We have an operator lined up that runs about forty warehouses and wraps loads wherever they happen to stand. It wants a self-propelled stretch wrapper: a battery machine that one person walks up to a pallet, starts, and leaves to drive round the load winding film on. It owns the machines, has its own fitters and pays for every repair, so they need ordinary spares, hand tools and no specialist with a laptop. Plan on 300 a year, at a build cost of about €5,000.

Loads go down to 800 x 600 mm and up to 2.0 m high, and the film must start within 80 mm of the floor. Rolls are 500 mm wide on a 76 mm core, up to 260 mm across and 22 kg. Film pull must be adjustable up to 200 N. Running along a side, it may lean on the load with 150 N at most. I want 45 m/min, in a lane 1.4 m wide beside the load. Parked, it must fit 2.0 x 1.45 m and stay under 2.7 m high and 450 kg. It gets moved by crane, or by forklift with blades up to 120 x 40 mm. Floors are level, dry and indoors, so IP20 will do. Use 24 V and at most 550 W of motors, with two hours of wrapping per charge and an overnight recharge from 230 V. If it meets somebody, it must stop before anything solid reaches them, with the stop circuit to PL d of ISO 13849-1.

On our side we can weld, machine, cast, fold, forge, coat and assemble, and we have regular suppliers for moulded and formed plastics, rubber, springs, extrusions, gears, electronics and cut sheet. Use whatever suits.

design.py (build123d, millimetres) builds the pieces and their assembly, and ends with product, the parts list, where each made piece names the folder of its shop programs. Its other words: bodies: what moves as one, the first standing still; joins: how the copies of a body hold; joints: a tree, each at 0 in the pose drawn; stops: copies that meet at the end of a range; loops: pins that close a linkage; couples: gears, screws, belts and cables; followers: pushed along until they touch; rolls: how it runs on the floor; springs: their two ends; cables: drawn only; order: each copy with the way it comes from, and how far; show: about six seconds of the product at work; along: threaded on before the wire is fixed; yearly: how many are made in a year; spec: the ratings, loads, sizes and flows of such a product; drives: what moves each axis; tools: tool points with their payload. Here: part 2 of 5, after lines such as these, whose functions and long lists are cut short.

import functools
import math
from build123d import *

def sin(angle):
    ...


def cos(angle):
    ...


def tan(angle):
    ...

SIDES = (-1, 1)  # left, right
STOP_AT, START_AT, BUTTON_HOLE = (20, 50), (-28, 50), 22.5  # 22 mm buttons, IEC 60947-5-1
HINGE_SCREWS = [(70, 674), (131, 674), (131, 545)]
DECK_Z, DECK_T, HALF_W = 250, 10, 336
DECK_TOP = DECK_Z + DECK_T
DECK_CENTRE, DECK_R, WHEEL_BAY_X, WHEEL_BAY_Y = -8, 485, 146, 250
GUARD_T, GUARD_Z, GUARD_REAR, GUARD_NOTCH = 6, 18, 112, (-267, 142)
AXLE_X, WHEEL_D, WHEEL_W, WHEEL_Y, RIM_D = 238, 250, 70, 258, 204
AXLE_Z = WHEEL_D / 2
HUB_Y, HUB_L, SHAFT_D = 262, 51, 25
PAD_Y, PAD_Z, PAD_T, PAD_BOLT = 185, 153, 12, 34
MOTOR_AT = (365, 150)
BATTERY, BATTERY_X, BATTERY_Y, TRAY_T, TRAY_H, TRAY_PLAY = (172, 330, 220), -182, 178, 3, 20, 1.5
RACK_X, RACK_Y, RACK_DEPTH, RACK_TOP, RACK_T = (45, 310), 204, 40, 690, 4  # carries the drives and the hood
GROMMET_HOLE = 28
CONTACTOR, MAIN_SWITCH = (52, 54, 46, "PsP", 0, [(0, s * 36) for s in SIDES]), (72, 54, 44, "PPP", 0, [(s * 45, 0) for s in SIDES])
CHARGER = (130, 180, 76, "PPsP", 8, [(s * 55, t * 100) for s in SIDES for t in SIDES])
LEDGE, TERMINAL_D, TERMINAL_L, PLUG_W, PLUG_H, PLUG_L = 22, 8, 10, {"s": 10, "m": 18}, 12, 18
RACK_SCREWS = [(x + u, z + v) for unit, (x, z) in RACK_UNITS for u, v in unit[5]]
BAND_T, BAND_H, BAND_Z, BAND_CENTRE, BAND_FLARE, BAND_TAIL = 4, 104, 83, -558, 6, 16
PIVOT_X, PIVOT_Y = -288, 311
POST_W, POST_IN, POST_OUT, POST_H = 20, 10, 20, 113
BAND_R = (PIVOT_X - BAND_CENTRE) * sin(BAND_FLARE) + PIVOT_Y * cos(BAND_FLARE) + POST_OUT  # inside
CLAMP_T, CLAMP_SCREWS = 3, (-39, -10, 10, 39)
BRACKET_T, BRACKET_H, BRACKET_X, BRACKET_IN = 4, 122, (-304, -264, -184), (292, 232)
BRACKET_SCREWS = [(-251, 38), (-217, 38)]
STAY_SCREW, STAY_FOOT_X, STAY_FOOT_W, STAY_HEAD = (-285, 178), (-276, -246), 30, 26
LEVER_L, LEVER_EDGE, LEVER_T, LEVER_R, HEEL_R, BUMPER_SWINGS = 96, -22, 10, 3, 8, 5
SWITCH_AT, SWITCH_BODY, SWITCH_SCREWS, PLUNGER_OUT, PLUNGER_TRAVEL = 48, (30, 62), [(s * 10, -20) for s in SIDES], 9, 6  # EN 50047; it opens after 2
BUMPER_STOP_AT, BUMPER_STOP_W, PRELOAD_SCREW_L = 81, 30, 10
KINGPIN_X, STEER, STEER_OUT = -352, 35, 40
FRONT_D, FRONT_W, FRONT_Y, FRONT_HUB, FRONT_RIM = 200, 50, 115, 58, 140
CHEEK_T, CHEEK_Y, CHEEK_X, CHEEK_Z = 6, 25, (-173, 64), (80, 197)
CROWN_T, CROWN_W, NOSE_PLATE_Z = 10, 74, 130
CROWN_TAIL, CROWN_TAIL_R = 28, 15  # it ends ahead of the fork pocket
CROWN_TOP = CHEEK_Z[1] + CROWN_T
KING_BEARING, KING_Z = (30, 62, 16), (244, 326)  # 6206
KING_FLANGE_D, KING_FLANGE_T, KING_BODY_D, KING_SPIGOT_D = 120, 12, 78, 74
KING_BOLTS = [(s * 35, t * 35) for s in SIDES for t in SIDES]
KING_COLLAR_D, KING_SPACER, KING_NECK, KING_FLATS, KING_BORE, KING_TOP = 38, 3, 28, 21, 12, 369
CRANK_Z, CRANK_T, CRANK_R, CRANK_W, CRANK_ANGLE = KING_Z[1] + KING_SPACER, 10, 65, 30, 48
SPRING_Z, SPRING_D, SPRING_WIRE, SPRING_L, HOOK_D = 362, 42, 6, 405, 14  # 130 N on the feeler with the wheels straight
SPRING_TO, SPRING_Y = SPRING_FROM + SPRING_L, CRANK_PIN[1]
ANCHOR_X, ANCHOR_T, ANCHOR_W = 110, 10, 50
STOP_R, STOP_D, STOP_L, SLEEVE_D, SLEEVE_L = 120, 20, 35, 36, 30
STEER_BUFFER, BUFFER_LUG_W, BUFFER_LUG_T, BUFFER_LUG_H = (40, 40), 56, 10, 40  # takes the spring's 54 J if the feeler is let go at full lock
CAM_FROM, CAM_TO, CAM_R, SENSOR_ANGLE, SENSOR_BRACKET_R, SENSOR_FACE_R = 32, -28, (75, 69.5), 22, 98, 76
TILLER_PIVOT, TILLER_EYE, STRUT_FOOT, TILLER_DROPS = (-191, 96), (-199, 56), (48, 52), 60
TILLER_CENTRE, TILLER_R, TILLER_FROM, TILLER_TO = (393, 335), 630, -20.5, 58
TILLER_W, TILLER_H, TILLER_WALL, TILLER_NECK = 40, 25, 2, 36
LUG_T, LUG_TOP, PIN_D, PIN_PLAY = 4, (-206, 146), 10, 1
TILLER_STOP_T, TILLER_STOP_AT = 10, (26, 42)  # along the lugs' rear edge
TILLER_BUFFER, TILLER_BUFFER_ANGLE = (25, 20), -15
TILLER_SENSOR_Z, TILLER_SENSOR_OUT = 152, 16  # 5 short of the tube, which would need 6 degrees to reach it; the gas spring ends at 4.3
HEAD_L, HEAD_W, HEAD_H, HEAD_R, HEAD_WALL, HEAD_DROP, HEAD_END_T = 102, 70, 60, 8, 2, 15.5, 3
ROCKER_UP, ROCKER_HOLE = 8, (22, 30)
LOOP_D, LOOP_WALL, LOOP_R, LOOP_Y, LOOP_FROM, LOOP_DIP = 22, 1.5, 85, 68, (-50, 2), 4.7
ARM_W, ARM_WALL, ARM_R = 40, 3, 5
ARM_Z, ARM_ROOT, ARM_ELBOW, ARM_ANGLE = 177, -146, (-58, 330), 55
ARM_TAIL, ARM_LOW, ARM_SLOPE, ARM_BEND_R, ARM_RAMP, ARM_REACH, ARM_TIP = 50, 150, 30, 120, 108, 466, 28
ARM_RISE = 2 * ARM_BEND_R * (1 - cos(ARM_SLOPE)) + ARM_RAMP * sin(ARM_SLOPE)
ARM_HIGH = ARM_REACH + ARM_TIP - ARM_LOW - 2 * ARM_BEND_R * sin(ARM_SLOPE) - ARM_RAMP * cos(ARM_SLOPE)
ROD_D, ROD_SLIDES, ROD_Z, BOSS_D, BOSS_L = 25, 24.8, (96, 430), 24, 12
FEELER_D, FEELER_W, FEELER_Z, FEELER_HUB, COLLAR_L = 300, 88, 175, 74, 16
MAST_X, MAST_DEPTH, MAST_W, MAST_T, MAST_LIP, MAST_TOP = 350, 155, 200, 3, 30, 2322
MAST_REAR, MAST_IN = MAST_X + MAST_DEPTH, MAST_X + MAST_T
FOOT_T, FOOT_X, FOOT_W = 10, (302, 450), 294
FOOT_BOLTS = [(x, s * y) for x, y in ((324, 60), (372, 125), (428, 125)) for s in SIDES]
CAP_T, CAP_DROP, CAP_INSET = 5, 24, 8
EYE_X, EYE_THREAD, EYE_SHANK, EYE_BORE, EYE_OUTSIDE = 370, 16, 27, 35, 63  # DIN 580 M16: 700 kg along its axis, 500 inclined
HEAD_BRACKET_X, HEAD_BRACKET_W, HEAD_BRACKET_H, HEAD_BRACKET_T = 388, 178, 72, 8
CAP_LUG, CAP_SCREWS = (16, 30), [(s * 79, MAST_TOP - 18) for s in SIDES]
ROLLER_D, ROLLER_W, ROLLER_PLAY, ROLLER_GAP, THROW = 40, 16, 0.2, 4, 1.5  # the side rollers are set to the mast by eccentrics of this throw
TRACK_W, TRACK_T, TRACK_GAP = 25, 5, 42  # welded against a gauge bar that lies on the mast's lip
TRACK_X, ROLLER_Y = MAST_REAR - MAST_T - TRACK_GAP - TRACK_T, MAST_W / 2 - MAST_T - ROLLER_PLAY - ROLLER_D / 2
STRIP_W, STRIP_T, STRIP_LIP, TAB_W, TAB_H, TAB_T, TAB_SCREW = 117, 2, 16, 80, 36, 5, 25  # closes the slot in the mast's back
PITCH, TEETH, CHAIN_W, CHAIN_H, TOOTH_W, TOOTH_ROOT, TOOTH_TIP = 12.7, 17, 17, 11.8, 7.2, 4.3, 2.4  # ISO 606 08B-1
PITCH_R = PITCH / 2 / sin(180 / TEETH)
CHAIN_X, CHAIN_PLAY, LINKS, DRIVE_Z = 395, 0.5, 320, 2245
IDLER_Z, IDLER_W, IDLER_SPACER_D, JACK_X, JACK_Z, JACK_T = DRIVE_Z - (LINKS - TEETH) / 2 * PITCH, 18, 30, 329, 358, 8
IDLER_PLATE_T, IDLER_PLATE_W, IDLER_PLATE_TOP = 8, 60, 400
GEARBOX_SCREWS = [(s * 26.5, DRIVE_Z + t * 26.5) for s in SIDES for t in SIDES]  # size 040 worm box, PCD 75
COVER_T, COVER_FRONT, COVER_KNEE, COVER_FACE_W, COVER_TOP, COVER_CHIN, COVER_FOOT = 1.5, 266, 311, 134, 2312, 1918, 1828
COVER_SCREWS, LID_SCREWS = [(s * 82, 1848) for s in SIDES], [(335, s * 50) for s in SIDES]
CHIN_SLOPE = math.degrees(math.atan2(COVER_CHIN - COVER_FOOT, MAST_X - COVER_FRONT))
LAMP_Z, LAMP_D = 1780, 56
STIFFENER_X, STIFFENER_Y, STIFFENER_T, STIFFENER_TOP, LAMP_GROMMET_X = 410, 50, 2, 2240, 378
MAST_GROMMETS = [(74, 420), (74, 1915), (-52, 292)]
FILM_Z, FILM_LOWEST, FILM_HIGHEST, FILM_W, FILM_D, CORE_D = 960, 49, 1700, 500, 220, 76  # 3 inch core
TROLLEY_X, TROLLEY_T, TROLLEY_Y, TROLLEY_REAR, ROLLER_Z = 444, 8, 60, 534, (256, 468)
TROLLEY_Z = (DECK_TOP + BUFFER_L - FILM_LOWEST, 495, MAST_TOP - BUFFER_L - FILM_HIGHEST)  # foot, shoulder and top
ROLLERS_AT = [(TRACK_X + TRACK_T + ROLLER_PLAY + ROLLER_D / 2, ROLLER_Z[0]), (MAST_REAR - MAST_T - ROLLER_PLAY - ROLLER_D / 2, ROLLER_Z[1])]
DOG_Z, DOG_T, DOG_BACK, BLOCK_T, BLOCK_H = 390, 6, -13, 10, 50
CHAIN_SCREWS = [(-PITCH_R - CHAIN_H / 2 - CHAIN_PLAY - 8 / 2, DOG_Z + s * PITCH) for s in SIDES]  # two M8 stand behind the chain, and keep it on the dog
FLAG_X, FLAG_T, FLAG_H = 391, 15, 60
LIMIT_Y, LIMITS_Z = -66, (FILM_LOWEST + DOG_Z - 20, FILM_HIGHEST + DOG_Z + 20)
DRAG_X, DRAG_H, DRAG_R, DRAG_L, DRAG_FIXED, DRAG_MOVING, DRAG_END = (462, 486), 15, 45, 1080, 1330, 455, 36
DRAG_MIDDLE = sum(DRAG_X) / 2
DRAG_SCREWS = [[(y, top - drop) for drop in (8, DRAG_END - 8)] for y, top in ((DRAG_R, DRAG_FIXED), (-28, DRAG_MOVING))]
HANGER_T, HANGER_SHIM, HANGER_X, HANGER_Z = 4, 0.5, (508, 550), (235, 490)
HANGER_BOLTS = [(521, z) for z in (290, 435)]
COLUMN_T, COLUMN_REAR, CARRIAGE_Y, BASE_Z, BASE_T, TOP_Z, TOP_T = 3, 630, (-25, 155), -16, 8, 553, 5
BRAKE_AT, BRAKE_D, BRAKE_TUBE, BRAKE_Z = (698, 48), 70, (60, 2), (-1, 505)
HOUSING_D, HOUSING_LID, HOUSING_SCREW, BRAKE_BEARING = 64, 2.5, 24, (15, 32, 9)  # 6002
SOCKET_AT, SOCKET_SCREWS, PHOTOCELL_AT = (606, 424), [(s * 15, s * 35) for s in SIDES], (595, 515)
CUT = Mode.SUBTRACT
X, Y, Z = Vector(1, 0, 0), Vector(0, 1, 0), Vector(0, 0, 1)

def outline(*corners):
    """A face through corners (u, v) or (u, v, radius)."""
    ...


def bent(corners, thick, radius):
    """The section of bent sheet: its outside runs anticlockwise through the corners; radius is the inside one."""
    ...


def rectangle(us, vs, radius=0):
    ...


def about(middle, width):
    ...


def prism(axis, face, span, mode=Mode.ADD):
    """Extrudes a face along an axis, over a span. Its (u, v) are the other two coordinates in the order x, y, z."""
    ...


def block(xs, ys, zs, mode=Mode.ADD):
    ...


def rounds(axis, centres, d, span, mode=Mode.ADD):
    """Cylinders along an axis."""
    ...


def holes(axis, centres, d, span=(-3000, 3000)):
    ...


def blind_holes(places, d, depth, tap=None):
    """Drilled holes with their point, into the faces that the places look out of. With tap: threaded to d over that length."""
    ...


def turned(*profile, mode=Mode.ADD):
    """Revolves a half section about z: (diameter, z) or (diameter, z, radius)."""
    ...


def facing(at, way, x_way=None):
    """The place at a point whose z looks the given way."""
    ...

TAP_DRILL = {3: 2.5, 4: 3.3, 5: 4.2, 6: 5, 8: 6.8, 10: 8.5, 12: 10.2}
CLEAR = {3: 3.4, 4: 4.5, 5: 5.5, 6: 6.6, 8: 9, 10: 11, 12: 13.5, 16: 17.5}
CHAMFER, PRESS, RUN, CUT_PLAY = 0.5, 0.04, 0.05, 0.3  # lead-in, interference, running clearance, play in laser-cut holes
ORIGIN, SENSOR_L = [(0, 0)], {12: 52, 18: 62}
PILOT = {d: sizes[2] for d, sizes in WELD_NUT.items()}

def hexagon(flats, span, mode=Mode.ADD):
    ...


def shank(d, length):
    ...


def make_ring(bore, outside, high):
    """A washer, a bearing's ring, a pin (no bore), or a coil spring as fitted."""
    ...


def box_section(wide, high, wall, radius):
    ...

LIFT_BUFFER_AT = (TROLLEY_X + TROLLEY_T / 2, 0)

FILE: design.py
def make_rack():
    (front, rear), back = RACK_X, RACK_Y + RACK_DEPTH
    with BuildPart() as part:
        prism("z", bent([(front, back), (front, RACK_Y), (rear, RACK_Y), (rear, back)], RACK_T, RACK_T), (DECK_TOP, RACK_TOP))
        holes("y", RACK_SCREWS, 5)
        holes("y", HINGE_SCREWS, 6)
    return part.part


def make_transaxle():
    """Case, motor and brake."""
    motor = (MOTOR_AT[0] - AXLE_X, MOTOR_AT[1] - AXLE_Z)
    with BuildPart() as part:
        prism("y", outline((-82, -86, 74), (motor[0] + 60, motor[1] - 60, 54), (motor[0] + 60, motor[1] + 60, 54), (-82, motor[1] + 60, 74)), about(0, 90))
        rounds("y", ORIGIN, 100, about(0, 140))
        rounds("y", ORIGIN, 44, about(0, 2 * WHEEL_BAY_Y))
        rounds("y", [motor], 104, (45, 210))
        rounds("y", [motor], 88, (210, 246))
        for d, start in ((8, motor[0]), (18, motor[0] + 58)):
            rounds("x", [(228, 0)], d, (start, motor[0] + 78))
        block(about(motor[0], 44), (110, 160), (motor[1] + 40, motor[1] + 64))
        for side in SIDES:
            block(about(0, 2 * PAD_BOLT + 28), about(side * PAD_Y, 40), (PAD_Z - PAD_T - AXLE_Z, PAD_Z - AXLE_Z))
            holes("z", [(s * PAD_BOLT, side * PAD_Y) for s in SIDES], CLEAR[10])
            holes("y", ORIGIN, 30, (side * 70, side * WHEEL_BAY_Y))
    return part.part


KEY_AT = HUB_Y + 25


def make_half_shaft():
    """Along z from the machine's middle.."""
    end = HUB_Y + HUB_L - 1
    with BuildPart() as part:
        turned((0, 70), (30, 70), (30, HUB_Y), (SHAFT_D, HUB_Y), (SHAFT_D, end - 1), (SHAFT_D - 2, end), (10, end), (10, end - 25), (0, end - 25))
        prism("y", rectangle(about(0, 8), about(KEY_AT, 40), 4), (SHAFT_D / 2 - 4, SHAFT_D), CUT)
    return part.part


def make_drive_tyre():
    inner, outer = WHEEL_Y, WHEEL_Y + WHEEL_W
    with BuildPart() as part:
        turned((RIM_D, inner), (WHEEL_D, inner, 4), (WHEEL_D, outer, 4), (RIM_D, outer))
        with Locations((0, 0, inner), (0, 0, outer)):
            with PolarLocations(WHEEL_D / 2, 36, 5):
                Box(5, 4, 36, mode=CUT)
    return part.part


def make_drive_disc():
    inner, outer, end, web = WHEEL_Y, WHEEL_Y + WHEEL_W, HUB_Y + HUB_L, WHEEL_Y + WHEEL_W - 28
    with BuildPart() as part:
        turned((SHAFT_D, HUB_Y), (46, HUB_Y), (46, web - 5), (RIM_D - 10, web - 5), (RIM_D - 8, inner), (RIM_D, inner), (RIM_D, outer), (RIM_D - 8, outer, 1.5),
               (RIM_D - 16, web, 8), (48, web, 4), (44, end, 2), (SHAFT_D, end))
        block(about(0, 8), (0, SHAFT_D / 2 + 3.3), (HUB_Y, end), CUT)
    return part.part


BATTERY_POLE = (50, 135)  # from the block's middle


def make_battery():
    wide, long, high = BATTERY
    with BuildPart() as part:
        prism("z", rectangle(about(0, wide), about(0, long), 7), (0, high))
        fillet(part.edges().group_by(Axis.Z)[0], 4)
        rounds("z", [(BATTERY_POLE[0], s * BATTERY_POLE[1]) for s in SIDES], 20, (high, high + 14))
    return part.part


def terminal_at(unit, k):
    """The tip of a unit's k-th post or plug: they stand in a row on a ledge."""
    wide, high, deep, ways = unit[:4]
    return (k - (len(ways) + 1) / 2) * wide / len(ways), (LEDGE - high) / 2, deep - 4


def terminals(unit, kind):
    return [terminal_at(unit, k) for k, way in enumerate(unit[3], 1) if way == kind]


def make_lead_plug(kind, play=0):
    """Keyed by a rib and latched by two barbs."""
    wide, high, barb = PLUG_W[kind] + 2 * play, PLUG_H + 2 * play, 0.6
    with BuildPart() as part:
        block(about(0, wide), about(0, high), (-PLUG_L, 0))
        block(about(wide / 4, 2 + 2 * play), (0, high / 2 + 1.5), (-PLUG_L, 0))
        prism("x", outline((-high / 2, 1 - PLUG_L), (high / 2, 1 - PLUG_L), (high / 2 + barb, 5 - PLUG_L), (-high / 2 - barb, 5 - PLUG_L)), about(-1.5, 3 + 2 * play))
    return part.part


def make_unit(unit):
    """A boxed electrical unit on a 3 mm flange with screw holes."""
    wide, high, deep, _, fins, screws = unit
    ledge = deep - 4 - TERMINAL_L
    reach = [max(size / 2, max(abs(s[k]) for s in screws) + 7) for k, size in enumerate((wide, high))]
    sockets = [Pos(at) * make_lead_plug(kind, 0.1) for kind in PLUG_W for at in terminals(unit, kind)]
    with BuildPart() as part:
        prism("z", rectangle((-reach[0], reach[0]), (-reach[1], reach[1]), 4), (0, 3))
        prism("z", rectangle(about(0, wide), about(0, high), 2), (3, deep))
        block(about(0, wide), (-high / 2, LEDGE - high / 2), (ledge, deep), CUT)
        for at in terminals(unit, "P"):
            rounds("z", [at[:2]], TERMINAL_D, (ledge, ledge + TERMINAL_L))
        for socket in sockets:
            add(socket, mode=CUT)
        holes("z", screws, CLEAR[5])
        if fins:
            with Locations((0, 0, deep)):
                with GridLocations(wide / (fins + 1), 0, fins, 1):
                    Box(wide / (fins + 1) / 2, high, 16, mode=CUT)
    return part.part


def make_main_switch():
    top = MAIN_SWITCH[2]
    with BuildPart() as part:
        add(make_unit(MAIN_SWITCH))
        rounds("z", [(0, LEDGE / 2)], 16, (top, top + 24))
        prism("z", rectangle(about(0, 56), about(LEDGE / 2, 12), 6), (top + 24, top + 44))
    return part.part


def make_charger():
    """Its mains inlet (IEC 60320 C14) looks up, under the hood.."""
    inlet, top = 55, CHARGER[2] + 4
    with BuildPart() as part:
        add(make_unit(CHARGER))
        prism("z", rectangle(about(0, 32), about(inlet, 24), 3), (top - 20, top))
        prism("z", outline((-12.2, inlet - 8.2), (12.2, inlet - 8.2), (12.2, inlet + 3), (7, inlet + 8.2), (-7, inlet + 8.2), (-12.2, inlet + 3)), (top - 16, top), CUT)
        with Locations((-7, inlet - 2, top - 10), (7, inlet - 2, top - 10), (0, inlet + 2, top - 10)):
            Box(2, 4, 12)
    return part.part


def make_earth_lug():
    """A ring terminal."""
    with BuildPart() as part:
        prism("z", rectangle((-5, 12), about(0, 10), 5), (0, 1))
        rounds("x", [(0, 2.5)], 5, (8, 18))
        holes("z", ORIGIN, 5.3)
    return part.part


def ears(pitch):
    return [(s * pitch / 2, 0) for s in SIDES]


# ---- Bumper -------------------------------------------------------------------------------------
def bumper_hinge(side):
    """On a hinge's axis at the band's middle height; x runs back along the band, y points out of the hoop."""
    return Pos(PIVOT_X, side * PIVOT_Y, BAND_Z) * Rot(0, 0, -side * BAND_FLARE) * Rot(90 - side * 90, 0, 0)


def make_bumper_band():
    with BuildPart() as part:
        with BuildSketch(Plane.XY.offset(BAND_Z - BAND_H / 2)):
            with BuildLine():
                tails = []
                for out in (0, BAND_T):
                    hoop = CenterArc((BAND_CENTRE, 0), BAND_R + out, 90 - BAND_FLARE, 180 + 2 * BAND_FLARE)
                    tails.append([tuple((bumper_hinge(side) * Pos(BAND_TAIL, POST_OUT + out)).position)[:2] for side in (1, -1)])
                    for end, tail in enumerate(tails[-1]):
                        Line(hoop @ end, tail)
                for inside, outside in zip(*tails):
                    Line(inside, outside)
            make_face()
        extrude(amount=BAND_H, dir=Z)
        with Locations(*[bumper_hinge(side) * facing((0, POST_OUT, z), Y) for side in SIDES for z in CLAMP_SCREWS]):
            Cylinder(CLEAR[5] / 2, 4 * BAND_T, mode=CUT)
    return part.part


def make_bumper_post():
    with BuildPart() as part:
        block(about(0, POST_W), (-POST_IN, POST_OUT), about(0, POST_H))
        blind_holes([facing((0, 0, s * POST_H / 2), Z * s) for s in SIDES], 8, 13)
        blind_holes([facing((0, POST_OUT, z), Y) for z in CLAMP_SCREWS], 5, 14, tap=11)
    return part.part


def make_bumper_clamp():
    with BuildPart() as part:
        prism("y", rectangle(about(0, POST_W), about(0, BAND_H), 2), (0, CLAMP_T))
        holes("y", [(0, z) for z in CLAMP_SCREWS], CLEAR[5])
    return part.part


def make_bumper_lever():
    """At rest its heel lies on the bracket's web. When the hoop is pushed in, its edge forces the switch open, and ends on the stop.."""
    heel = (HALF_W - GUARD_T - BRACKET_T - HEEL_R - PIVOT_Y + (LEVER_L - HEEL_R) * sin(BAND_FLARE)) / cos(BAND_FLARE) + HEEL_R
    nose, post = 3 - POST_W / 2, POST_W / 2
    with BuildPart() as part:
        prism("z", outline((nose, -POST_IN), (nose, LEVER_EDGE, LEVER_R), (LEVER_L, LEVER_EDGE, LEVER_R), (LEVER_L, heel, HEEL_R), (LEVER_L - 2 * HEEL_R, heel, HEEL_R),
                           (LEVER_L - 2 * HEEL_R, 0, HEEL_R), (post, 0), (post, -POST_IN)), about(0, LEVER_T))
    return part.part


SWITCH_Z, PLUNGER_Z = BAND_Z - BRACKET_H / 2 + BRACKET_T, SWITCH_BODY[0] / 2


def on_bracket(side, along, across):
    """On the bracket's lower flange; y points at the lever."""
    return Pos(PIVOT_X, side * PIVOT_Y, SWITCH_Z) * Rot(0, 0, -side * BAND_FLARE) * Pos(along, side * across) * Rot(0, 0, 90 - side * 90)


def bumper_switch(side):
    """Under the plunger's tip."""
    return on_bracket(side, SWITCH_AT, LEVER_EDGE)


def make_bumper_bracket(side):
    (low, high), web, (nose, shoulder, tail), (edge, shelf) = about(BAND_Z, BRACKET_H), HALF_W - GUARD_T, BRACKET_X, BRACKET_IN
    with BuildPart() as part:
        prism("x", bent([(side * edge, low), (side * web, low), (side * web, high), (side * edge, high)][::side], BRACKET_T, BRACKET_T), (nose, tail))
        block((nose, shoulder), (side * (web - 2 * BRACKET_T - 1), side * web), (low, high), CUT)
        prism("z", outline((nose + 16, side * edge), (shoulder - 6, side * shelf, 8), (tail, side * shelf, 8), (tail, side * edge)), (low, SWITCH_Z))  # for switch and stop
        holes("z", [(PIVOT_X, side * PIVOT_Y)], 8 + CUT_PLAY)
        holes("y", BRACKET_SCREWS, 6)
        with Locations(*[bumper_switch(side) * Pos(*at) for at in SWITCH_SCREWS]):
            Cylinder(4 / 2, 3 * BRACKET_T, mode=CUT)
    return part.part


def make_bracket_stay():
    """Ties the top of the left bracket to the side guard.."""
    (x, z), wall, foot = STAY_SCREW, GUARD_T - HALF_W, BAND_Z + BRACKET_H / 2
    low, top = about(z, STAY_HEAD)
    with BuildPart() as part:
        prism("x", bent([(wall, top), (wall, foot), (wall + STAY_FOOT_W, foot)], BRACKET_T, BRACKET_T), STAY_FOOT_X)
        prism("y", outline((x - STAY_HEAD / 2, low, 8), (STAY_FOOT_X[0], low), (STAY_FOOT_X[0], top), (x - STAY_HEAD / 2, top, 8)), (wall, wall + BRACKET_T))
        holes("y", [STAY_SCREW], 6)
    return part.part


def make_bumper_stop():
    """Ends the lever's swing before the switch bottoms, and guides the spring."""
    with BuildPart() as part:
        block(about(0, BUMPER_STOP_W), (-BUMPER_STOP_W, 0), (0, BUMPER_STOP_W))
        holes("y", [(0, PLUNGER_Z)], TAP_DRILL[10])
        holes("y", [(0, PLUNGER_Z)], 10, (-BUMPER_STOP_W, PRELOAD_SCREW_L + 6 - BUMPER_STOP_W))
    return part.part


def make_bumper_switch():
    (wide, long), face = SWITCH_BODY, -PLUNGER_OUT
    with BuildPart() as part:
        prism("z", rectangle(about(0, wide), (face - long, face), 2), (0, wide))
        rounds("y", [(0, PLUNGER_Z)], 18, (face - long - 15, face - long))
        holes("y", [(0, PLUNGER_Z)], 8, (face - 13 - PLUNGER_TRAVEL, face))
        holes("z", SWITCH_SCREWS, CLEAR[4])
    return part.part


def make_plunger():
    with BuildPart() as part:
        rounds("y", [(0, PLUNGER_Z)], 7.9, (-PLUNGER_OUT - 13, 0))
        fillet(part.edges().group_by(Axis.Y)[-1], 3)
    return part.part


# ---- Steering, tiller and feeler ----------------------------------------------------------------
STEERING = Pos(KINGPIN_X, 0, 0) * Rot(0, 0, -STEER)
CHEEK_OUT = CHEEK_Y + CHEEK_T
STEER_BUFFER_Z = (CROWN_TOP + DECK_Z) / 2


def make_kingpin_housing():
    (low, high), (_, outside, wide), flange_top = KING_Z, KING_BEARING, DECK_TOP + KING_FLANGE_T
    seat = outside - 0.03  # P7
    with BuildPart() as part:
        turned((seat + 1, low), (KING_SPIGOT_D - 2, low), (KING_SPIGOT_D, low + 1), (KING_SPIGOT_D, DECK_TOP), (KING_FLANGE_D - 1, DECK_TOP), (KING_FLANGE_D, DECK_TOP + CHAMFER),
               (KING_FLANGE_D, flange_top - CHAMFER), (KING_FLANGE_D - 1, flange_top), (KING_BODY_D, flange_top), (KING_BODY_D, high - 1), (KING_BODY_D - 2, high),
               (seat + 1, high), (seat, high - CHAMFER), (seat, high - wide), (seat - 7, high - wide), (seat - 7, low + wide), (seat, low + wide), (seat, low + CHAMFER))
        holes("z", KING_BOLTS, CLEAR[8])
    return part.part


KING_THREAD_Z = CRANK_Z + CRANK_T - 1


def make_kingpin():
    """Hollow for the tiller's cable.."""
    seat, foot = KING_BEARING[0], CHEEK_Z[1] - 6
    with BuildPart() as part:
        turned((KING_BORE, foot + CHAMFER), (KING_BORE + 1, foot), (seat - 2, foot), (seat, foot + 1), (seat, CROWN_TOP), (KING_COLLAR_D, CROWN_TOP), (KING_COLLAR_D, KING_Z[0]), (seat, KING_Z[0]),
               (seat, CRANK_Z - 2), (KING_NECK, CRANK_Z - 1), (KING_NECK, KING_THREAD_Z), (16.4, KING_THREAD_Z), (16.4, KING_THREAD_Z + 5),
               (20, KING_THREAD_Z + 5), (20, KING_TOP - 1.5), (17, KING_TOP), (KING_BORE + 1, KING_TOP), (KING_BORE, KING_TOP - CHAMFER))
        for side in SIDES:
            block((-KING_NECK, KING_NECK), (side * KING_FLATS / 2, side * KING_NECK), (CRANK_Z - 1, KING_THREAD_Z), CUT)
    return part.part


def make_steering_crank():
    """The spring pulls on its arm."""
    cam = [(r * cos(a), r * sin(a)) for r, a in ((CAM_R[0], CAM_FROM), (sum(CAM_R) / 2, (CAM_FROM + CAM_TO) / 2), (CAM_R[1], CAM_TO))]
    with BuildPart() as part:
        with BuildSketch():
            with BuildLine():
                ThreePointArc(*cam[::-1])
                Polyline(cam[0], (0, 0), cam[-1])
            make_face()
            add(rectangle(about(0, CRANK_W), (0, CRANK_R + CRANK_W / 2), 8))
            Circle(KING_NECK)
        extrude(amount=CRANK_T)
        with BuildSketch():
            Circle((KING_NECK + CUT_PLAY) / 2)
            Rectangle(2 * KING_NECK, KING_FLATS + CUT_PLAY, rotation=90 - CRANK_ANGLE - STEER, mode=Mode.INTERSECT)
        extrude(amount=CRANK_T, mode=CUT)
        holes("z", [(0, CRANK_R)], 12 + CUT_PLAY)
    return part.part


def make_steering_spring():
    length, radius = SPRING_L, (SPRING_D - SPRING_WIRE) / 2
    with BuildPart() as part:
        with BuildSketch(Plane.XY.offset(radius)):
            with Locations((radius, 0)):
                Circle(SPRING_WIRE / 2)
        revolve(axis=Axis((0, 0, radius), Y), revolution_arc=240)
        split(bisect_by=Plane.XY)  # its length counts to the middle of the wire
        mirror(about=Plane.XY.offset(length / 2))
        with Locations((0, 0, 1.7 * radius)):
            add(make_ring(SPRING_D - 2 * SPRING_WIRE, SPRING_D, length - 3.4 * radius))
    return part.part


SPIGOT = (0, -7), (11, -7), (12, -7 + CHAMFER), (12, 0), (STOP_D, 0)  # locates a post, which is then welded all round


def make_crank_pin():
    """With a groove for the spring's hook.."""
    low, top = about(SPRING_Z - CRANK_Z - CRANK_T, SPRING_WIRE + 1)
    with BuildPart() as part:
        turned(*SPIGOT, (STOP_D, low), (HOOK_D, low), (HOOK_D, top), (STOP_D, top), (STOP_D, top + 4), (STOP_D - 2, top + 5), (0, top + 5))
    return part.part


def make_stop_post():
    """One hangs under the deck, where the upright tiller still clears the shell."""
    with BuildPart() as part:
        turned(*SPIGOT, (STOP_D, STOP_L - 1), (STOP_D - 2, STOP_L), (0, STOP_L))
    return part.part


def make_buffer_lug():
    """Hangs under the deck, and holds the steering's buffer.."""
    (left, right), foot = about(0, BUFFER_LUG_W), DECK_Z - BUFFER_LUG_H
    with BuildPart() as part:
        prism("y", outline((left, foot, 12), (right, foot, 12), (right, DECK_Z), (left, DECK_Z)), (0, BUFFER_LUG_T))
        holes("y", [(0, STEER_BUFFER_Z)], 8)
    return part.part


def make_spring_anchor():
    """The eye bolt's nut stretches the spring against it, and sets the feeler's force.."""
    (left, right), top = about(SPRING_Y, ANCHOR_W), SPRING_Z + 20
    with BuildPart() as part:
        prism("x", outline((left, DECK_TOP), (right, DECK_TOP), (right, top, 15), (left, top, 15)), (0, ANCHOR_T))
        holes("x", [(SPRING_Y, SPRING_Z)], CLEAR[10])
    return part.part


STEERING_SENSOR_Z = CRANK_Z + CRANK_T / 2


def make_sensor_bracket():
    high = STEERING_SENSOR_Z - DECK_TOP
    with BuildPart() as part:
        prism("x", bent([(-30, 0), (0, 0), (0, high + 16)], 3, 3), about(0, 32))
        holes("y", [(0, high)], 12.5)
    return part.part


def make_cheek():
    (front, rear), (low, high), foot = CHEEK_X, CHEEK_Z, STRUT_FOOT[1] - 15
    ear = TILLER_PIVOT[0] - 22
    with BuildPart() as part:
        prism("y", outline((front, high), (front, NOSE_PLATE_Z - 4, 3), (ear, NOSE_PLATE_Z + 10, 16), (ear, low + 3, 18), (front - 4, low + 3, 3), (front, low, 3),
                           (14, low, 10), (32, foot, 12), (rear, foot, 14), (rear, high)), about(0, CHEEK_T))
        holes("y", [(0, FRONT_D / 2)], 25 + CUT_PLAY)
        holes("y", [TILLER_PIVOT, STRUT_FOOT], PIN_D + CUT_PLAY)
    return part.part


def make_crown():
    left, right = about(0, CROWN_W)
    with BuildPart() as part:
        prism("z", outline((CHEEK_X[0], left, 5), (CROWN_TAIL, left, CROWN_TAIL_R), (CROWN_TAIL, right, CROWN_TAIL_R), (CHEEK_X[0], right, 5)), (0, CROWN_T))
        holes("z", ORIGIN, KING_BEARING[0] + CUT_PLAY)
        holes("z", [(-STOP_R, 0)], 12 + CUT_PLAY)
    return part.part


def make_nose_plate():
    with BuildPart() as part:
        block((0, CHEEK_T), (-CHEEK_Y, CHEEK_Y), (NOSE_PLATE_Z, CHEEK_Z[1]))
        holes("x", [(0, TILLER_SENSOR_Z)], 12.5)
    return part.part


FRONT_IN, FRONT_OUT = about(FRONT_Y, FRONT_HUB)

def make_front_axle():
    end = FRONT_OUT - 1
    with BuildPart() as part:
        half = [(19, end), (20 - 0.02, end - CHAMFER), (20 - 0.02, FRONT_IN), (25, FRONT_IN)]
        turned((0, end), *half, *[(d, -z) for d, z in half[::-1]], (0, -end))
        blind_holes([facing(Z * s * end, Z * s) for s in SIDES], 8, 24, tap=18)
    return part.part


def make_front_tyre():
    low, high = about(0, FRONT_W)
    with BuildPart() as part:
        turned((FRONT_RIM, low), (FRONT_D - 30, low, 10), (FRONT_D, low + 3, 7), (FRONT_D, high - 3, 7), (FRONT_D - 30, high, 10), (FRONT_RIM, high))
    return part.part


def make_front_hub():
    low, high = about(0, FRONT_W)
    with BuildPart() as part:
        half = [(47, FRONT_HUB / 2), (60, FRONT_HUB / 2, 2), (64, 3, 3), (FRONT_RIM - 16, 3, 3), (FRONT_RIM - 8, high, 1), (FRONT_RIM, high)]
        turned(*half, *[(p[0], -p[1], *p[2:]) for p in half[::-1]])
        with PolarLocations((FRONT_RIM + 46) / 4, 10, 8):
            Box((FRONT_RIM - 62) / 2, 5, FRONT_W - 10)
    return part.part


def make_pin(grip):
    """A headed pin with a groove for an E-clip."""
    d, clip = PIN_D - RUN, -grip - PIN_PLAY
    with BuildPart() as part:
        turned((0, 3), (15, 3), (16, 3 - CHAMFER), (16, 0), (d, 0), (d, clip), (8, clip), (8, clip - 1.1), (d, clip - 1.1), (d, clip - 3), (d - 1, clip - 3.5), (0, clip - 3.5))
    return part.part


def on_tiller(angle):
    return Vector(TILLER_CENTRE[0] - TILLER_R * cos(angle), 0, TILLER_CENTRE[1] + TILLER_R * sin(angle))


def along_tiller(angle):
    return Vector(sin(angle), 0, cos(angle))


NECK = facing(on_tiller(TILLER_TO), along_tiller(TILLER_TO), -Y)  # where the curve ends: z runs on to the head, y points down


BUFFER_FACE_R = math.sqrt((TILLER_R - TILLER_H / 2) ** 2 - (TILLER_BUFFER[0] / 2) ** 2)  # from the centre of the tiller's curve
BUFFER_SEAT_L = BUFFER_FACE_R - TILLER_BUFFER[1] - (TILLER_CENTRE[0] - CHEEK_X[0]) / cos(TILLER_BUFFER_ANGLE)


def make_buffer_seat():
    """Mitred to lie on the nose plate, so that the buffer on its face at z = 0 stands square to the tiller."""
    with BuildPart() as part:
        rounds("z", ORIGIN, TILLER_BUFFER[0], (-2 * BUFFER_SEAT_L, 0))
        split(bisect_by=Plane((0, 0, -BUFFER_SEAT_L), z_dir=(sin(TILLER_BUFFER_ANGLE), 0, cos(TILLER_BUFFER_ANGLE))))
        holes("z", ORIGIN, 8)
    return part.part


def make_tiller():
    start, end = on_tiller(TILLER_FROM), on_tiller(TILLER_TO)
    with BuildPart() as part:
        with BuildLine() as path:
            TangentArc(start, end, tangent=along_tiller(TILLER_FROM))
            Line(end, end + along_tiller(TILLER_TO) * TILLER_NECK)
        sweep(facing(start, along_tiller(TILLER_FROM), Y) * box_section(TILLER_W, TILLER_H, TILLER_WALL, 4), path.wire())
    return part.part


LUG_EDGE = (TILLER_PIVOT[0] + 17, TILLER_PIVOT[1]), (TILLER_EYE[0] + 11, TILLER_EYE[1] - 12)  # its rear edge, which meets the stop


def make_tiller_lug():
    (x, z), (eye_x, eye_z), (top_x, top_z) = TILLER_PIVOT, TILLER_EYE, LUG_TOP
    with BuildPart() as part:
        prism("y", outline((top_x - 11, top_z + 4, 6), (top_x + 6, top_z + 8, 6), (*LUG_EDGE[0], 20), (*LUG_EDGE[1], 11), (eye_x - 13, eye_z - 12, 11), (x - 15, z + 10, 40)),
              about(0, LUG_T))
        holes("y", [TILLER_PIVOT, TILLER_EYE], PIN_D + CUT_PLAY)
    return part.part


def make_tiller_stop():
    """Between the cheeks: it takes the hand's weight on the lowered tiller off the gas spring.."""
    with BuildPart() as part:
        block(TILLER_STOP_AT, (-CHEEK_Y, CHEEK_Y), (0, TILLER_STOP_T))
    return part.part


def make_head():
    with BuildPart() as part:
        extrude(box_section(HEAD_W, HEAD_H, HEAD_WALL, HEAD_R), HEAD_L, dir=Z)
    return part.part


def make_head_end(rear):
    with BuildPart() as part:
        prism("z", rectangle(about(0, HEAD_W), about(0, HEAD_H), HEAD_R), (0, HEAD_END_T))
        if rear:
            prism("z", rectangle(about(0, ROCKER_HOLE[0]), about(-ROCKER_UP, ROCKER_HOLE[1])), (0, HEAD_END_T), CUT)
        else:
            prism("z", rectangle(about(0, 32), about(-HEAD_DROP, 18), 4), (0, HEAD_END_T), CUT)  # the cable passes clear of it
    return part.part


def make_rocker():
    """Forward and reverse; it snaps into the head, whose face is at z = 0."""
    wide, high = ROCKER_HOLE
    with BuildPart() as part:
        block(about(0, wide - 0.2), about(0, high - 0.2), (-28, 0))
        prism("x", outline((-high / 2 - 0.5, -HEAD_END_T), (-high / 2 + 1, -10), (high / 2 - 1, -10), (high / 2 + 0.5, -HEAD_END_T)), about(0, 8))
        prism("z", rectangle(about(0, wide + 4), about(0, high + 4), 2), (0, 2))
        prism("x", outline((-high / 2, 2), (high / 2, 2), (high / 2 - 1, 11, 2), (0, 8, 20), (1 - high / 2, 11, 2)), about(0, wide - 2))
    return part.part


def make_grip():
    """Half of the handle's loop, from the tiller round to the head."""
    with BuildPart() as part:
        with BuildLine() as path:
            Line((TILLER_W / 2, 0), (LOOP_Y, 0))
            ThreePointArc((LOOP_Y, 0), (LOOP_Y + LOOP_R, LOOP_R), (LOOP_Y, 2 * LOOP_R))
            Line((LOOP_Y, 2 * LOOP_R), (HEAD_W / 2, 2 * LOOP_R))
        with BuildSketch(Plane.YZ.offset(TILLER_W / 2)):
            Circle(LOOP_D / 2)
            Circle(LOOP_D / 2 - LOOP_WALL, mode=CUT)
        sweep(path=path.wire())
    return part.part


ARM = Pos(*ARM_ELBOW, ARM_Z) * Rot(0, 0, 180 - ARM_ANGLE)  # x runs out to the feeler
BRACE_START = Vector(ARM_ROOT, CHEEK_OUT, ARM_Z)
BRACE_WAY = (Vector(*ARM_ELBOW, ARM_Z) - BRACE_START).normalized()
BRACE_SKEW = BRACE_WAY.get_angle(Y)
BRACE_MITRE = BRACE_SKEW - ARM_ANGLE  # at the arm's side
BRACE_L = (Vector(*ARM_ELBOW, ARM_Z) - BRACE_START).length - ARM_W / 2 / cos(BRACE_MITRE)


def make_arm_brace():
    """From the steering bracket to the feeler arm, ahead of the right wheel.."""
    with BuildPart() as part:
        prism("x", box_section(ARM_W, ARM_W, ARM_WALL, ARM_R), (-ARM_W, BRACE_L + ARM_W))
        split(bisect_by=Plane((0, 0, 0), z_dir=(cos(BRACE_SKEW), sin(BRACE_SKEW), 0)))
        split(bisect_by=Plane((BRACE_L, 0, 0), z_dir=(cos(BRACE_MITRE), sin(BRACE_MITRE), 0)), keep=Keep.BOTTOM)
    return part.part


def make_feeler_arm():
    with BuildPart() as part:
        with BuildLine(Plane.XZ) as path:
            low = Line((-ARM_TAIL, 0), (ARM_LOW, 0))
            up = JernArc((ARM_LOW, 0), (1, 0), ARM_BEND_R, ARM_SLOPE)
            ramp = Line(up @ 1, up @ 1 + (up % 1) * ARM_RAMP)
            over = JernArc(ramp @ 1, ramp % 1, ARM_BEND_R, -ARM_SLOPE)
            Line(over @ 1, over @ 1 + (low % 1) * ARM_HIGH)
        sweep(Plane.YZ.offset(-ARM_TAIL).location * box_section(ARM_W, ARM_W, ARM_WALL, ARM_R), path.wire())
        holes("z", [(ARM_REACH, 0)], ROD_D)
        holes("y", [(ARM_REACH, ARM_RISE)], CLEAR[10], (-ARM_W, 0))
    return part.part


def make_clamp_boss():
    with BuildPart() as part:
        turned((10, 0), (BOSS_D, 0), (BOSS_D, BOSS_L - 1), (BOSS_D - 2, BOSS_L), (10, BOSS_L))
    return part.part


def make_tube_plug():
    ribs = ARM_W - 2 * ARM_WALL + 2 * PRESS
    with BuildPart() as part:
        prism("z", rectangle(about(0, ARM_W), about(0, ARM_W), ARM_R), (0, 5))
        fillet(part.edges().group_by(Axis.Z)[-1], 3)
        prism("z", box_section(ribs, ribs, 2, ARM_R - ARM_WALL + 0.5), (-12, 0))
    return part.part


def make_feeler_rod():
    """Above the collars it is turned down to slide in the arm."""
    (foot, top), step = ROD_Z, FEELER_Z + FEELER_HUB / 2 + COLLAR_L - 1
    with BuildPart() as part:
        turned((0, foot), (ROD_D - 3, foot), (ROD_D, foot + 1.5), (ROD_D, step), (ROD_SLIDES, step + 1), (ROD_SLIDES, top - 1.5), (ROD_SLIDES - 3, top), (0, top))
    return part.part


def make_collar():
    """DIN 705 A."""
    with BuildPart() as part:
        turned((ROD_D, 0), (40, 0), (40, COLLAR_L), (ROD_D, COLLAR_L))
        holes("x", [(0, COLLAR_L / 2)], 8, (0, 20))
    return part.part


def make_feeler_tyre():
    """Diamond tread."""
    def casing(less):
        d, half = FEELER_D - 2 * less, FEELER_W / 2 - less
        return (130, -28), (190, -half, 50), (d, -half, 32 - less), (d, half, 32 - less), (190, half, 50), (130, 28)
    with BuildPart() as part:
        turned(*casing(0))
        for lean in (-45, 45):
            with PolarLocations(FEELER_D / 2, 28):
                Box(64, 4.5, 1.5 * FEELER_W, rotation=(lean, 0, 0), mode=CUT)
        turned(*casing(4))
    return part.part


def make_feeler_hub():
    with BuildPart() as part:
        half = [(ROD_D + 0.1, FEELER_HUB / 2), (44, FEELER_HUB / 2, 2), (46, 4, 4), (112, 4, 6), (124, 28), (130, 28)]
        turned(*half, *[(p[0], -p[1], *p[2:]) for p in half[::-1]])
    return part.part


# ---- Mast and lift ------------------------------------------------------------------------------
def idler_slot():
    return rectangle(about(0, 16.5), about(IDLER_Z, 36), 16.5 / 2)


def make_mast():
    half, lip = MAST_W / 2, MAST_W / 2 - MAST_LIP
    with BuildPart() as part:
        prism("z", bent([(MAST_REAR, lip), (MAST_REAR, half), (MAST_X, half), (MAST_X, -half), (MAST_REAR, -half), (MAST_REAR, -lip)], MAST_T, MAST_T), (DECK_TOP, MAST_TOP))
        block((MAST_X + CAP_INSET - 1, MAST_REAR - CAP_INSET + 1), (-half, half), (MAST_TOP + CAP_T - CAP_DROP - 1, MAST_TOP), CUT)
        front = (MAST_X, MAST_IN)
        holes("x", [(0, DRIVE_Z)], 30, front)
        holes("x", GEARBOX_SCREWS, CLEAR[6], front)
        holes("x", [(0, LAMP_Z)], BUTTON_HOLE, front)
        holes("x", [(LIMIT_Y, z) for z in LIMITS_Z], 12.5, front)
        holes("x", MAST_GROMMETS, GROMMET_HOLE, front)
        holes("x", COVER_SCREWS, PILOT[6], front)
        holes("x", CAP_SCREWS, CLEAR[6], (MAST_REAR - MAST_T, MAST_REAR))
        prism("x", idler_slot(), front, CUT)
    return part.part


def make_mast_foot():
    """Open at the back and in the middle.."""
    (front, rear), half, mast, face = FOOT_X, FOOT_W / 2, (MAST_W + CUT_PLAY) / 2, MAST_X - CUT_PLAY / 2
    with BuildPart() as part:
        prism("z", outline((rear, mast), (rear, half, 15), (MAST_X, half, 15), (front, mast - 15, 15), (front, 15 - mast, 15), (MAST_X, -half, 15), (rear, -half, 15),
                           (rear, -mast), (face, -mast, 2 * MAST_T), (face, mast, 2 * MAST_T)), (0, FOOT_T))
        holes("z", FOOT_BOLTS, CLEAR[12])
    return part.part


def make_idler_plate():
    """Backs the mast's wall where the chain pulls on the idler's bolt.."""
    (left, right), foot = about(0, IDLER_PLATE_W), DECK_TOP + FOOT_T
    with BuildPart() as part:
        prism("x", outline((left, foot), (right, foot), (right, IDLER_PLATE_TOP, 15), (left, IDLER_PLATE_TOP, 15)), (-IDLER_PLATE_T, 0))
        prism("x", idler_slot(), (-IDLER_PLATE_T, 0), CUT)
    return part.part


def make_mast_cap():
    """Held by the lifting eye and two screws; with it and the drive sprocket off, the trolley lifts out of the standing mast."""
    half, top = MAST_W / 2, CAP_T
    with BuildPart() as part:
        prism("x", bent([(half, top - CAP_DROP), (half, top), (-half, top), (-half, top - CAP_DROP)], CAP_T, CAP_T), (MAST_X + CAP_INSET, MAST_REAR - CAP_INSET))
        block((MAST_X, MAST_REAR), about(0, MAST_W - 4 * CAP_T - 6), (0, top))
        holes("z", [(EYE_X, 0)], CLEAR[EYE_THREAD])
        holes("z", [LIFT_BUFFER_AT], 6)
    return part.part


def make_cap_lug():
    """Under the cap, behind the mast's lip.."""
    wide, high = CAP_LUG
    with BuildPart() as part:
        block((-TAB_T, 0), about(0, wide), (MAST_TOP - high, MAST_TOP))
        holes("x", [(0, CAP_SCREWS[0][1])], 6)
    return part.part


def make_head_bracket():
    """On the mast's front wall, clear of the trolley's way."""
    half, foot = HEAD_BRACKET_W / 2, MAST_TOP - HEAD_BRACKET_H
    with BuildPart() as part:
        prism("x", bent([(half, foot), (half, MAST_TOP), (-half, MAST_TOP), (-half, foot)], HEAD_BRACKET_T, 12), (MAST_IN, HEAD_BRACKET_X))
        holes("z", [(EYE_X, 0)], PILOT[EYE_THREAD])
    return part.part


def make_lifting_eye():
    """DIN 580; its ring lies along the machine, the way that the load leans."""
    with BuildPart() as part:
        turned(*shank(EYE_THREAD, EYE_SHANK), (EYE_BORE, 0), (EYE_BORE, 6, 2), (EYE_THREAD, 12), (0, 12))
        with Locations((0, 0, EYE_OUTSIDE / 2 + 1)):
            Torus((EYE_OUTSIDE + EYE_BORE) / 4, (EYE_OUTSIDE - EYE_BORE) / 4, rotation=(90, 0, 0))
    return part.part


TRACK_Z = (DECK_TOP + 2, MAST_TOP - CAP_DROP)


def make_track():
    """The rollers run between it and the mast's lip.."""
    with BuildPart() as part:
        block((0, TRACK_T), about(0, TRACK_W), TRACK_Z)
    return part.part


STRIP_SCREWS = [(s * TAB_SCREW, z) for z in (DECK_TOP + TAB_H / 2, MAST_TOP - TAB_H / 2) for s in SIDES]


def make_slot_cover():
    half, lip = STRIP_W / 2, MAST_REAR - STRIP_LIP
    with BuildPart() as part:
        prism("z", bent([(lip, -half), (MAST_REAR, -half), (MAST_REAR, half), (lip, half)], STRIP_T, STRIP_T), (DECK_TOP + 4, MAST_TOP - 4))
        holes("x", STRIP_SCREWS, CLEAR[6])
        holes("x", DRAG_SCREWS[0], CLEAR[5])
    return part.part


def make_cover_tab():
    with BuildPart() as part:
        block((-TAB_T, 0), about(0, TAB_W), about(0, TAB_H))
        holes("x", ears(2 * TAB_SCREW), 5)
    return part.part


def make_jack_lug():
    """On the mast's front, under the hood."""
    root = MAST_X - IDLER_PLATE_T
    with BuildPart() as part:
        prism("z", outline((root, 15), (JACK_X - 12, 15, 8), (JACK_X - 12, -15, 8), (root, -15)), (0, JACK_T))
        holes("z", [(JACK_X, 0)], 8)
    return part.part


def make_mast_stiffener():
    """Welded along both edges to the mast's front and side wall."""
    with BuildPart() as part:
        prism("z", bent([(MAST_IN, STIFFENER_Y), (STIFFENER_X, STIFFENER_Y), (STIFFENER_X, MAST_W / 2 - MAST_T)], STIFFENER_T, STIFFENER_T), (DECK_TOP + 2, STIFFENER_TOP))
        holes("y", [(LAMP_GROMMET_X, LAMP_Z)], GROMMET_HOLE)
    return part.part


def make_drag_end():
    """The drag chain's first link, with its foot on the trolley's web."""
    link, web, high = about(-DRAG_R, DRAG_H), TROLLEY_X + TROLLEY_T, (DRAG_MOVING - DRAG_END, DRAG_MOVING)
    with BuildPart() as part:
        block((web, DRAG_X[1]), link, high)
        block((web, web + 3), (link[1], DRAG_SCREWS[1][0][0] + 8), high)
        prism("z", rectangle(about(DRAG_MIDDLE, 16), about(-DRAG_R, 10)), high, CUT)
        holes("x", DRAG_SCREWS[1], CLEAR[5])
    return part.part


def make_drag_anchor():
    """Its last link, on the slot cover.."""
    cover, high = MAST_REAR - STRIP_T, (DRAG_FIXED - DRAG_END, DRAG_FIXED)
    with BuildPart() as part:
        block((DRAG_X[0], cover), about(DRAG_R, DRAG_H), high)
        prism("z", rectangle(about(DRAG_MIDDLE, 16), about(DRAG_R, 10)), high, CUT)
        holes("x", DRAG_SCREWS[0], 5, (cover - 10, cover))
    return part.part


LID_Z = COVER_TOP - COVER_T


def make_lid_lug():
    with BuildPart() as part:
        prism("z", outline((MAST_X, -65), (MAST_X, 65), (LID_SCREWS[0][0] - 12, 65, 5), (LID_SCREWS[0][0] - 12, -65, 5)), (-5, 0))
        holes("z", LID_SCREWS, 5)
    return part.part


COVER_PLAN = [(MAST_X, MAST_W / 2), (COVER_KNEE, MAST_W / 2), (COVER_FRONT, COVER_FACE_W / 2)]
COVER_PLAN += [(x, -y) for x, y in COVER_PLAN[::-1]]
CHIN_PLANE = Plane(origin=(COVER_FRONT, 0, COVER_CHIN), x_dir=(cos(CHIN_SLOPE), 0, -sin(CHIN_SLOPE)), z_dir=(sin(CHIN_SLOPE), 0, cos(CHIN_SLOPE)))


def make_drive_cover():
    with BuildPart() as part:
        prism("z", bent(COVER_PLAN, COVER_T, COVER_T), (COVER_FOOT, LID_Z))
        level = 2 * COVER_T  # each facet's lower edge follows the chin, and runs level through the bends
        for a, b in zip(COVER_PLAN, COVER_PLAN[1:]):
            run, (za, zb) = Vector(b) - Vector(a), (COVER_CHIN - max(x - level - COVER_FRONT, 0) * tan(CHIN_SLOPE) for x, _ in (a, b))
            facet = Plane(origin=a, x_dir=run, z_dir=run.cross(Z))
            edge = (0, za), (0, 0), (run.length, 0), (run.length, zb), (run.length - level, zb), (level, za)
            extrude(facet.location * outline(*edge), COVER_T + 0.5, both=True, mode=CUT)
    return part.part


def make_cover_lid():
    with BuildPart() as part:
        prism("z", outline(COVER_PLAN[0], *[(*c, 2 * COVER_T) for c in COVER_PLAN[1:-1]], COVER_PLAN[-1]), (0, COVER_T))
        holes("z", LID_SCREWS, CLEAR[6])
    return part.part


def make_cover_chin():
    with BuildPart() as part:
        with BuildSketch():
            add(outline(*[((x - COVER_FRONT) / cos(CHIN_SLOPE), y) for x, y in COVER_PLAN]))
            with Locations(*[((COVER_CHIN - z) / sin(CHIN_SLOPE) + 1, y) for y, z in COVER_SCREWS]):
                SlotOverall(22, 11.5, mode=CUT)
        extrude(amount=-COVER_T)
    return part.part


def make_cover_cleat():
    """Inside the cover, against the mast."""
    with BuildPart() as part:
        block((-3, 0), about(0, MAST_W - 2 * COVER_T), about(COVER_SCREWS[0][1] + 2, 26))
        holes("x", COVER_SCREWS, 7.5)
    return part.part


def make_lamp_base():
    with BuildPart() as part:
        turned((0, -16), (22, -16), (22, 0), (LAMP_D + 2, 0), (LAMP_D + 2, 14, 1), (0, 14))
    return part.part


def make_lamp_lens():
    with BuildPart() as part:
        turned((LAMP_D - 4, 14), (LAMP_D, 14), (LAMP_D - 3, 62, 26), (0, 62), (0, 60), (LAMP_D - 7, 60, 24))
    return part.part


def make_gearmotor():
    """Worm box, motor, brake and encoder."""
    with BuildPart() as part:
        prism("x", rectangle((-50, 66), (-58, 50), 14), (-72, -3))
        rounds("x", ORIGIN, 87, (-3, 0))
        rounds("x", ORIGIN, 70, (-78, -72))
        rounds("z", [(-40, 38)], 76, (-235, -58))
        rounds("z", [(-40, 38)], 66, (-285, -235))
        holes("x", ORIGIN, 24, (-70, 0))
        holes("x", [(y, z - DRIVE_Z) for y, z in GEARBOX_SCREWS], 6, (-14, 0))
    return part.part


SPROCKET_Z, SPROCKET_L = CHAIN_X - MAST_X + CHAIN_W / 2 - 34, 34  # along the shaft from the mounting face


def make_output_shaft():
    end = SPROCKET_Z + SPROCKET_L - 1
    with BuildPart() as part:
        turned((0, -70), (24, -70), (24, SPROCKET_Z), (18, SPROCKET_Z), (18, end - 1), (16, end), (6, end), (6, end - 18), (0, end - 18))
        prism("y", rectangle(about(0, 6), about(SPROCKET_Z + 16, 25), 3), (18 / 2 - 3.5, 18), CUT)
    return part.part


def sprocket_teeth():
    """17 teeth about z = 0, and the shoulders that the chain's plates lie on."""
    root, tip, step = PITCH_R - TOOTH_ROOT, PITCH_R + TOOTH_TIP, 360 / TEETH
    corners = [(r * cos(step * (k + f)), r * sin(step * (k + f))) for k in range(TEETH) for r, f in ((root, -0.36), (tip, -0.07), (tip, 0.07), (root, 0.36))]
    prism("z", outline(*corners), about(0, TOOTH_W))
    rounds("z", ORIGIN, 2 * PITCH_R - CHAIN_H, about(0, CHAIN_W))


def make_drive_sprocket():
    with BuildPart() as part:
        sprocket_teeth()
        rounds("z", ORIGIN, 45, (CHAIN_W / 2 - SPROCKET_L, 0))
        holes("z", ORIGIN, 18)
        block(about(0, 6), (0, 18 / 2 + 2.8), (-SPROCKET_L, SPROCKET_L), CUT)
    return part.part


def make_idler_sprocket():
    with BuildPart() as part:
        sprocket_teeth()
        holes("z", ORIGIN, 26)
    return part.part


def make_chain():
    """A closed loop round both sprockets."""
    def loop(radius):
        return rectangle((-radius, radius), (IDLER_Z - radius, DRIVE_Z + radius), radius)
    with BuildPart() as part:
        prism("x", loop(PITCH_R + CHAIN_H / 2), about(0, CHAIN_W))
        prism("x", loop(PITCH_R - CHAIN_H / 2), about(0, CHAIN_W), CUT)
        prism("x", loop(PITCH_R + 3), about(0, TOOTH_W + 0.5), CUT)
        with Locations((0, 0, (IDLER_Z + DRIVE_Z) / 2)):
            with Locations(*[(0, 0, k * 2 * PITCH) for k in range(-35, 36)]):
                Box(TOOTH_W + 0.5, 4 * PITCH_R, PITCH + 4, mode=CUT)
    return part.part


def make_trolley_web():
    (foot, shoulder, top), half = TROLLEY_Z, ROLLER_Y + 16
    with BuildPart() as part:
        prism("x", outline((-half, foot, 8), (half, foot, 8), (half, shoulder, 8), (22, shoulder, 20), (22, top, 5), (-22, top, 5), (-22, shoulder, 20), (-half, shoulder, 8)), (0, TROLLEY_T))
        holes("x", [(s * ROLLER_Y, z - THROW) for s in SIDES for z in ROLLER_Z], 6)
        holes("x", CHAIN_SCREWS, 8)
        holes("x", DRAG_SCREWS[1], 5)
        for window in (rectangle((-46, 46), (foot + 30, DOG_Z - 48), 12), rectangle((0, 46), (DOG_Z - 30, shoulder - 35), 12)):
            prism("x", window, (0, TROLLEY_T), CUT)
    return part.part


def make_trolley_side():
    """Reaches out through the mast's slot to the carriage.."""
    with BuildPart() as part:
        web = TROLLEY_X + TROLLEY_T
        prism("y", outline((web, HANGER_Z[0]), (TROLLEY_REAR, HANGER_Z[0], 6), (TROLLEY_REAR, HANGER_Z[1], 6), (web, HANGER_Z[1])), about(0, TROLLEY_T))
        holes("y", ROLLERS_AT, 12)
        holes("y", HANGER_BOLTS, 8)
        prism("y", rectangle((web + 12, MAST_REAR - 5), (ROLLER_Z[0] + 28, ROLLER_Z[1] - 28), 12), about(0, TROLLEY_T), CUT)
        holes("y", [(x, HANGER_Z[0] + 12) for x in (web + 12, TROLLEY_REAR - 22)], 8.5)  # the cable is tied under this edge, which guards it in the slot
    return part.part


ROLLER_BEARING = (12, 28, 8)  # 6001
ROLLER_SEAT = ROLLER_GAP + (ROLLER_W - ROLLER_BEARING[2]) / 2


def make_roller_pin():
    """Located in a reamed hole, and plug welded from behind.."""
    seat, clip = ROLLER_BEARING[0], ROLLER_SEAT + ROLLER_BEARING[2] + 0.1
    with BuildPart() as part:
        turned((0, -6), (11, -6), (12 - RUN, -6 + CHAMFER), (12 - RUN, 0), (16, 0), (16, ROLLER_SEAT), (seat, ROLLER_SEAT), (seat, clip), (8, clip), (8, clip + 1.1),
               (seat, clip + 1.1), (seat, clip + 3), (seat - 1, clip + 3.5), (0, clip + 3.5))
    return part.part


def make_eccentric():
    """Passes through a side roller's bearing and spacer."""
    top = ROLLER_SEAT + ROLLER_BEARING[2]
    with BuildPart() as part:
        turned((0, 0.5), (ROLLER_BEARING[0] - 1, 0.5), (ROLLER_BEARING[0], 1), (ROLLER_BEARING[0], top), (0, top))
        hexagon(14, (top, top + 6))
        holes("z", [(0, THROW)], 6.2)
    return part.part


def make_roller():
    """Its bearing snaps in behind a lip.."""
    seat, lip, floor = ROLLER_BEARING[1] - 2 * PRESS, ROLLER_BEARING[1] - 0.6, ROLLER_SEAT - ROLLER_GAP
    rim = floor + ROLLER_BEARING[2] + 0.1
    with BuildPart() as part:
        turned((seat - 4, 0), (ROLLER_D - 2, 0), (ROLLER_D, 1), (ROLLER_D, ROLLER_W - 1), (ROLLER_D - 2, ROLLER_W), (lip + 1.5, ROLLER_W), (lip, ROLLER_W - 2.5),
               (lip, rim), (seat, rim), (seat, floor), (seat - 4, floor))
    return part.part


def make_chain_block():
    """Holds the dog off the trolley's web.."""
    with BuildPart() as part:
        block((CHAIN_X + DOG_T / 2, TROLLEY_X), (DOG_BACK - 1 - BLOCK_T, DOG_BACK - 1), about(DOG_Z, BLOCK_H))
    return part.part


def make_chain_dog():
    """Its teeth stand between the chain's rollers, and carry the trolley.."""
    with BuildPart() as part:
        prism("x", rectangle((-PITCH_R - TOOTH_TIP, DOG_BACK), about(DOG_Z, 6 * PITCH - 2 * TOOTH_ROOT)), about(0, DOG_T))
        for k in range(-2, 3):
            prism("x", rectangle((-PITCH_R - PITCH, -PITCH_R + TOOTH_ROOT), about(DOG_Z + k * PITCH, 2 * TOOTH_ROOT), TOOTH_ROOT), about(0, DOG_T), CUT)
    return part.part


def make_limit_flag():
    """The two limit switches see its end.."""
    with BuildPart() as part:
        block((FLAG_X, TROLLEY_X), about(LIMIT_Y, FLAG_T), about(DOG_Z, FLAG_H))
    return part.part


# ---- Film carriage ------------------------------------------------------------------------------
CARRIAGE = Pos(0, 0, FILM_Z)
HANGER_Y = TROLLEY_Y + TROLLEY_T + HANGER_SHIM + HANGER_T
HOUSING_SCREWS = [(BRAKE_AT[0] + u, BRAKE_AT[1]) for u, _ in ears(2 * HOUSING_SCREW)]


def make_hanger():
    front, rear = HANGER_X
    with BuildPart() as part:
        prism("z", bent([(front, -HANGER_Y), (rear, -HANGER_Y), (rear, HANGER_Y), (front, HANGER_Y)], HANGER_T, HANGER_T), HANGER_Z)
        holes("y", HANGER_BOLTS, CLEAR[8])
    return part.part


def make_column():
    left, right = CARRIAGE_Y
    with BuildPart() as part:
        prism("z", bent([(COLUMN_REAR, right), (HANGER_X[1], right), (HANGER_X[1], left), (COLUMN_REAR, left)], COLUMN_T, COLUMN_T), (BASE_Z, TOP_Z))
        holes("y", [(SOCKET_AT[0] + u, SOCKET_AT[1] + v) for u, v in SOCKET_SCREWS], 3, (left, left + COLUMN_T))
        holes("y", [SOCKET_AT], 16, (left, left + COLUMN_T))
        holes("y", [PHOTOCELL_AT], 18.5, (right - COLUMN_T, right))
    return part.part
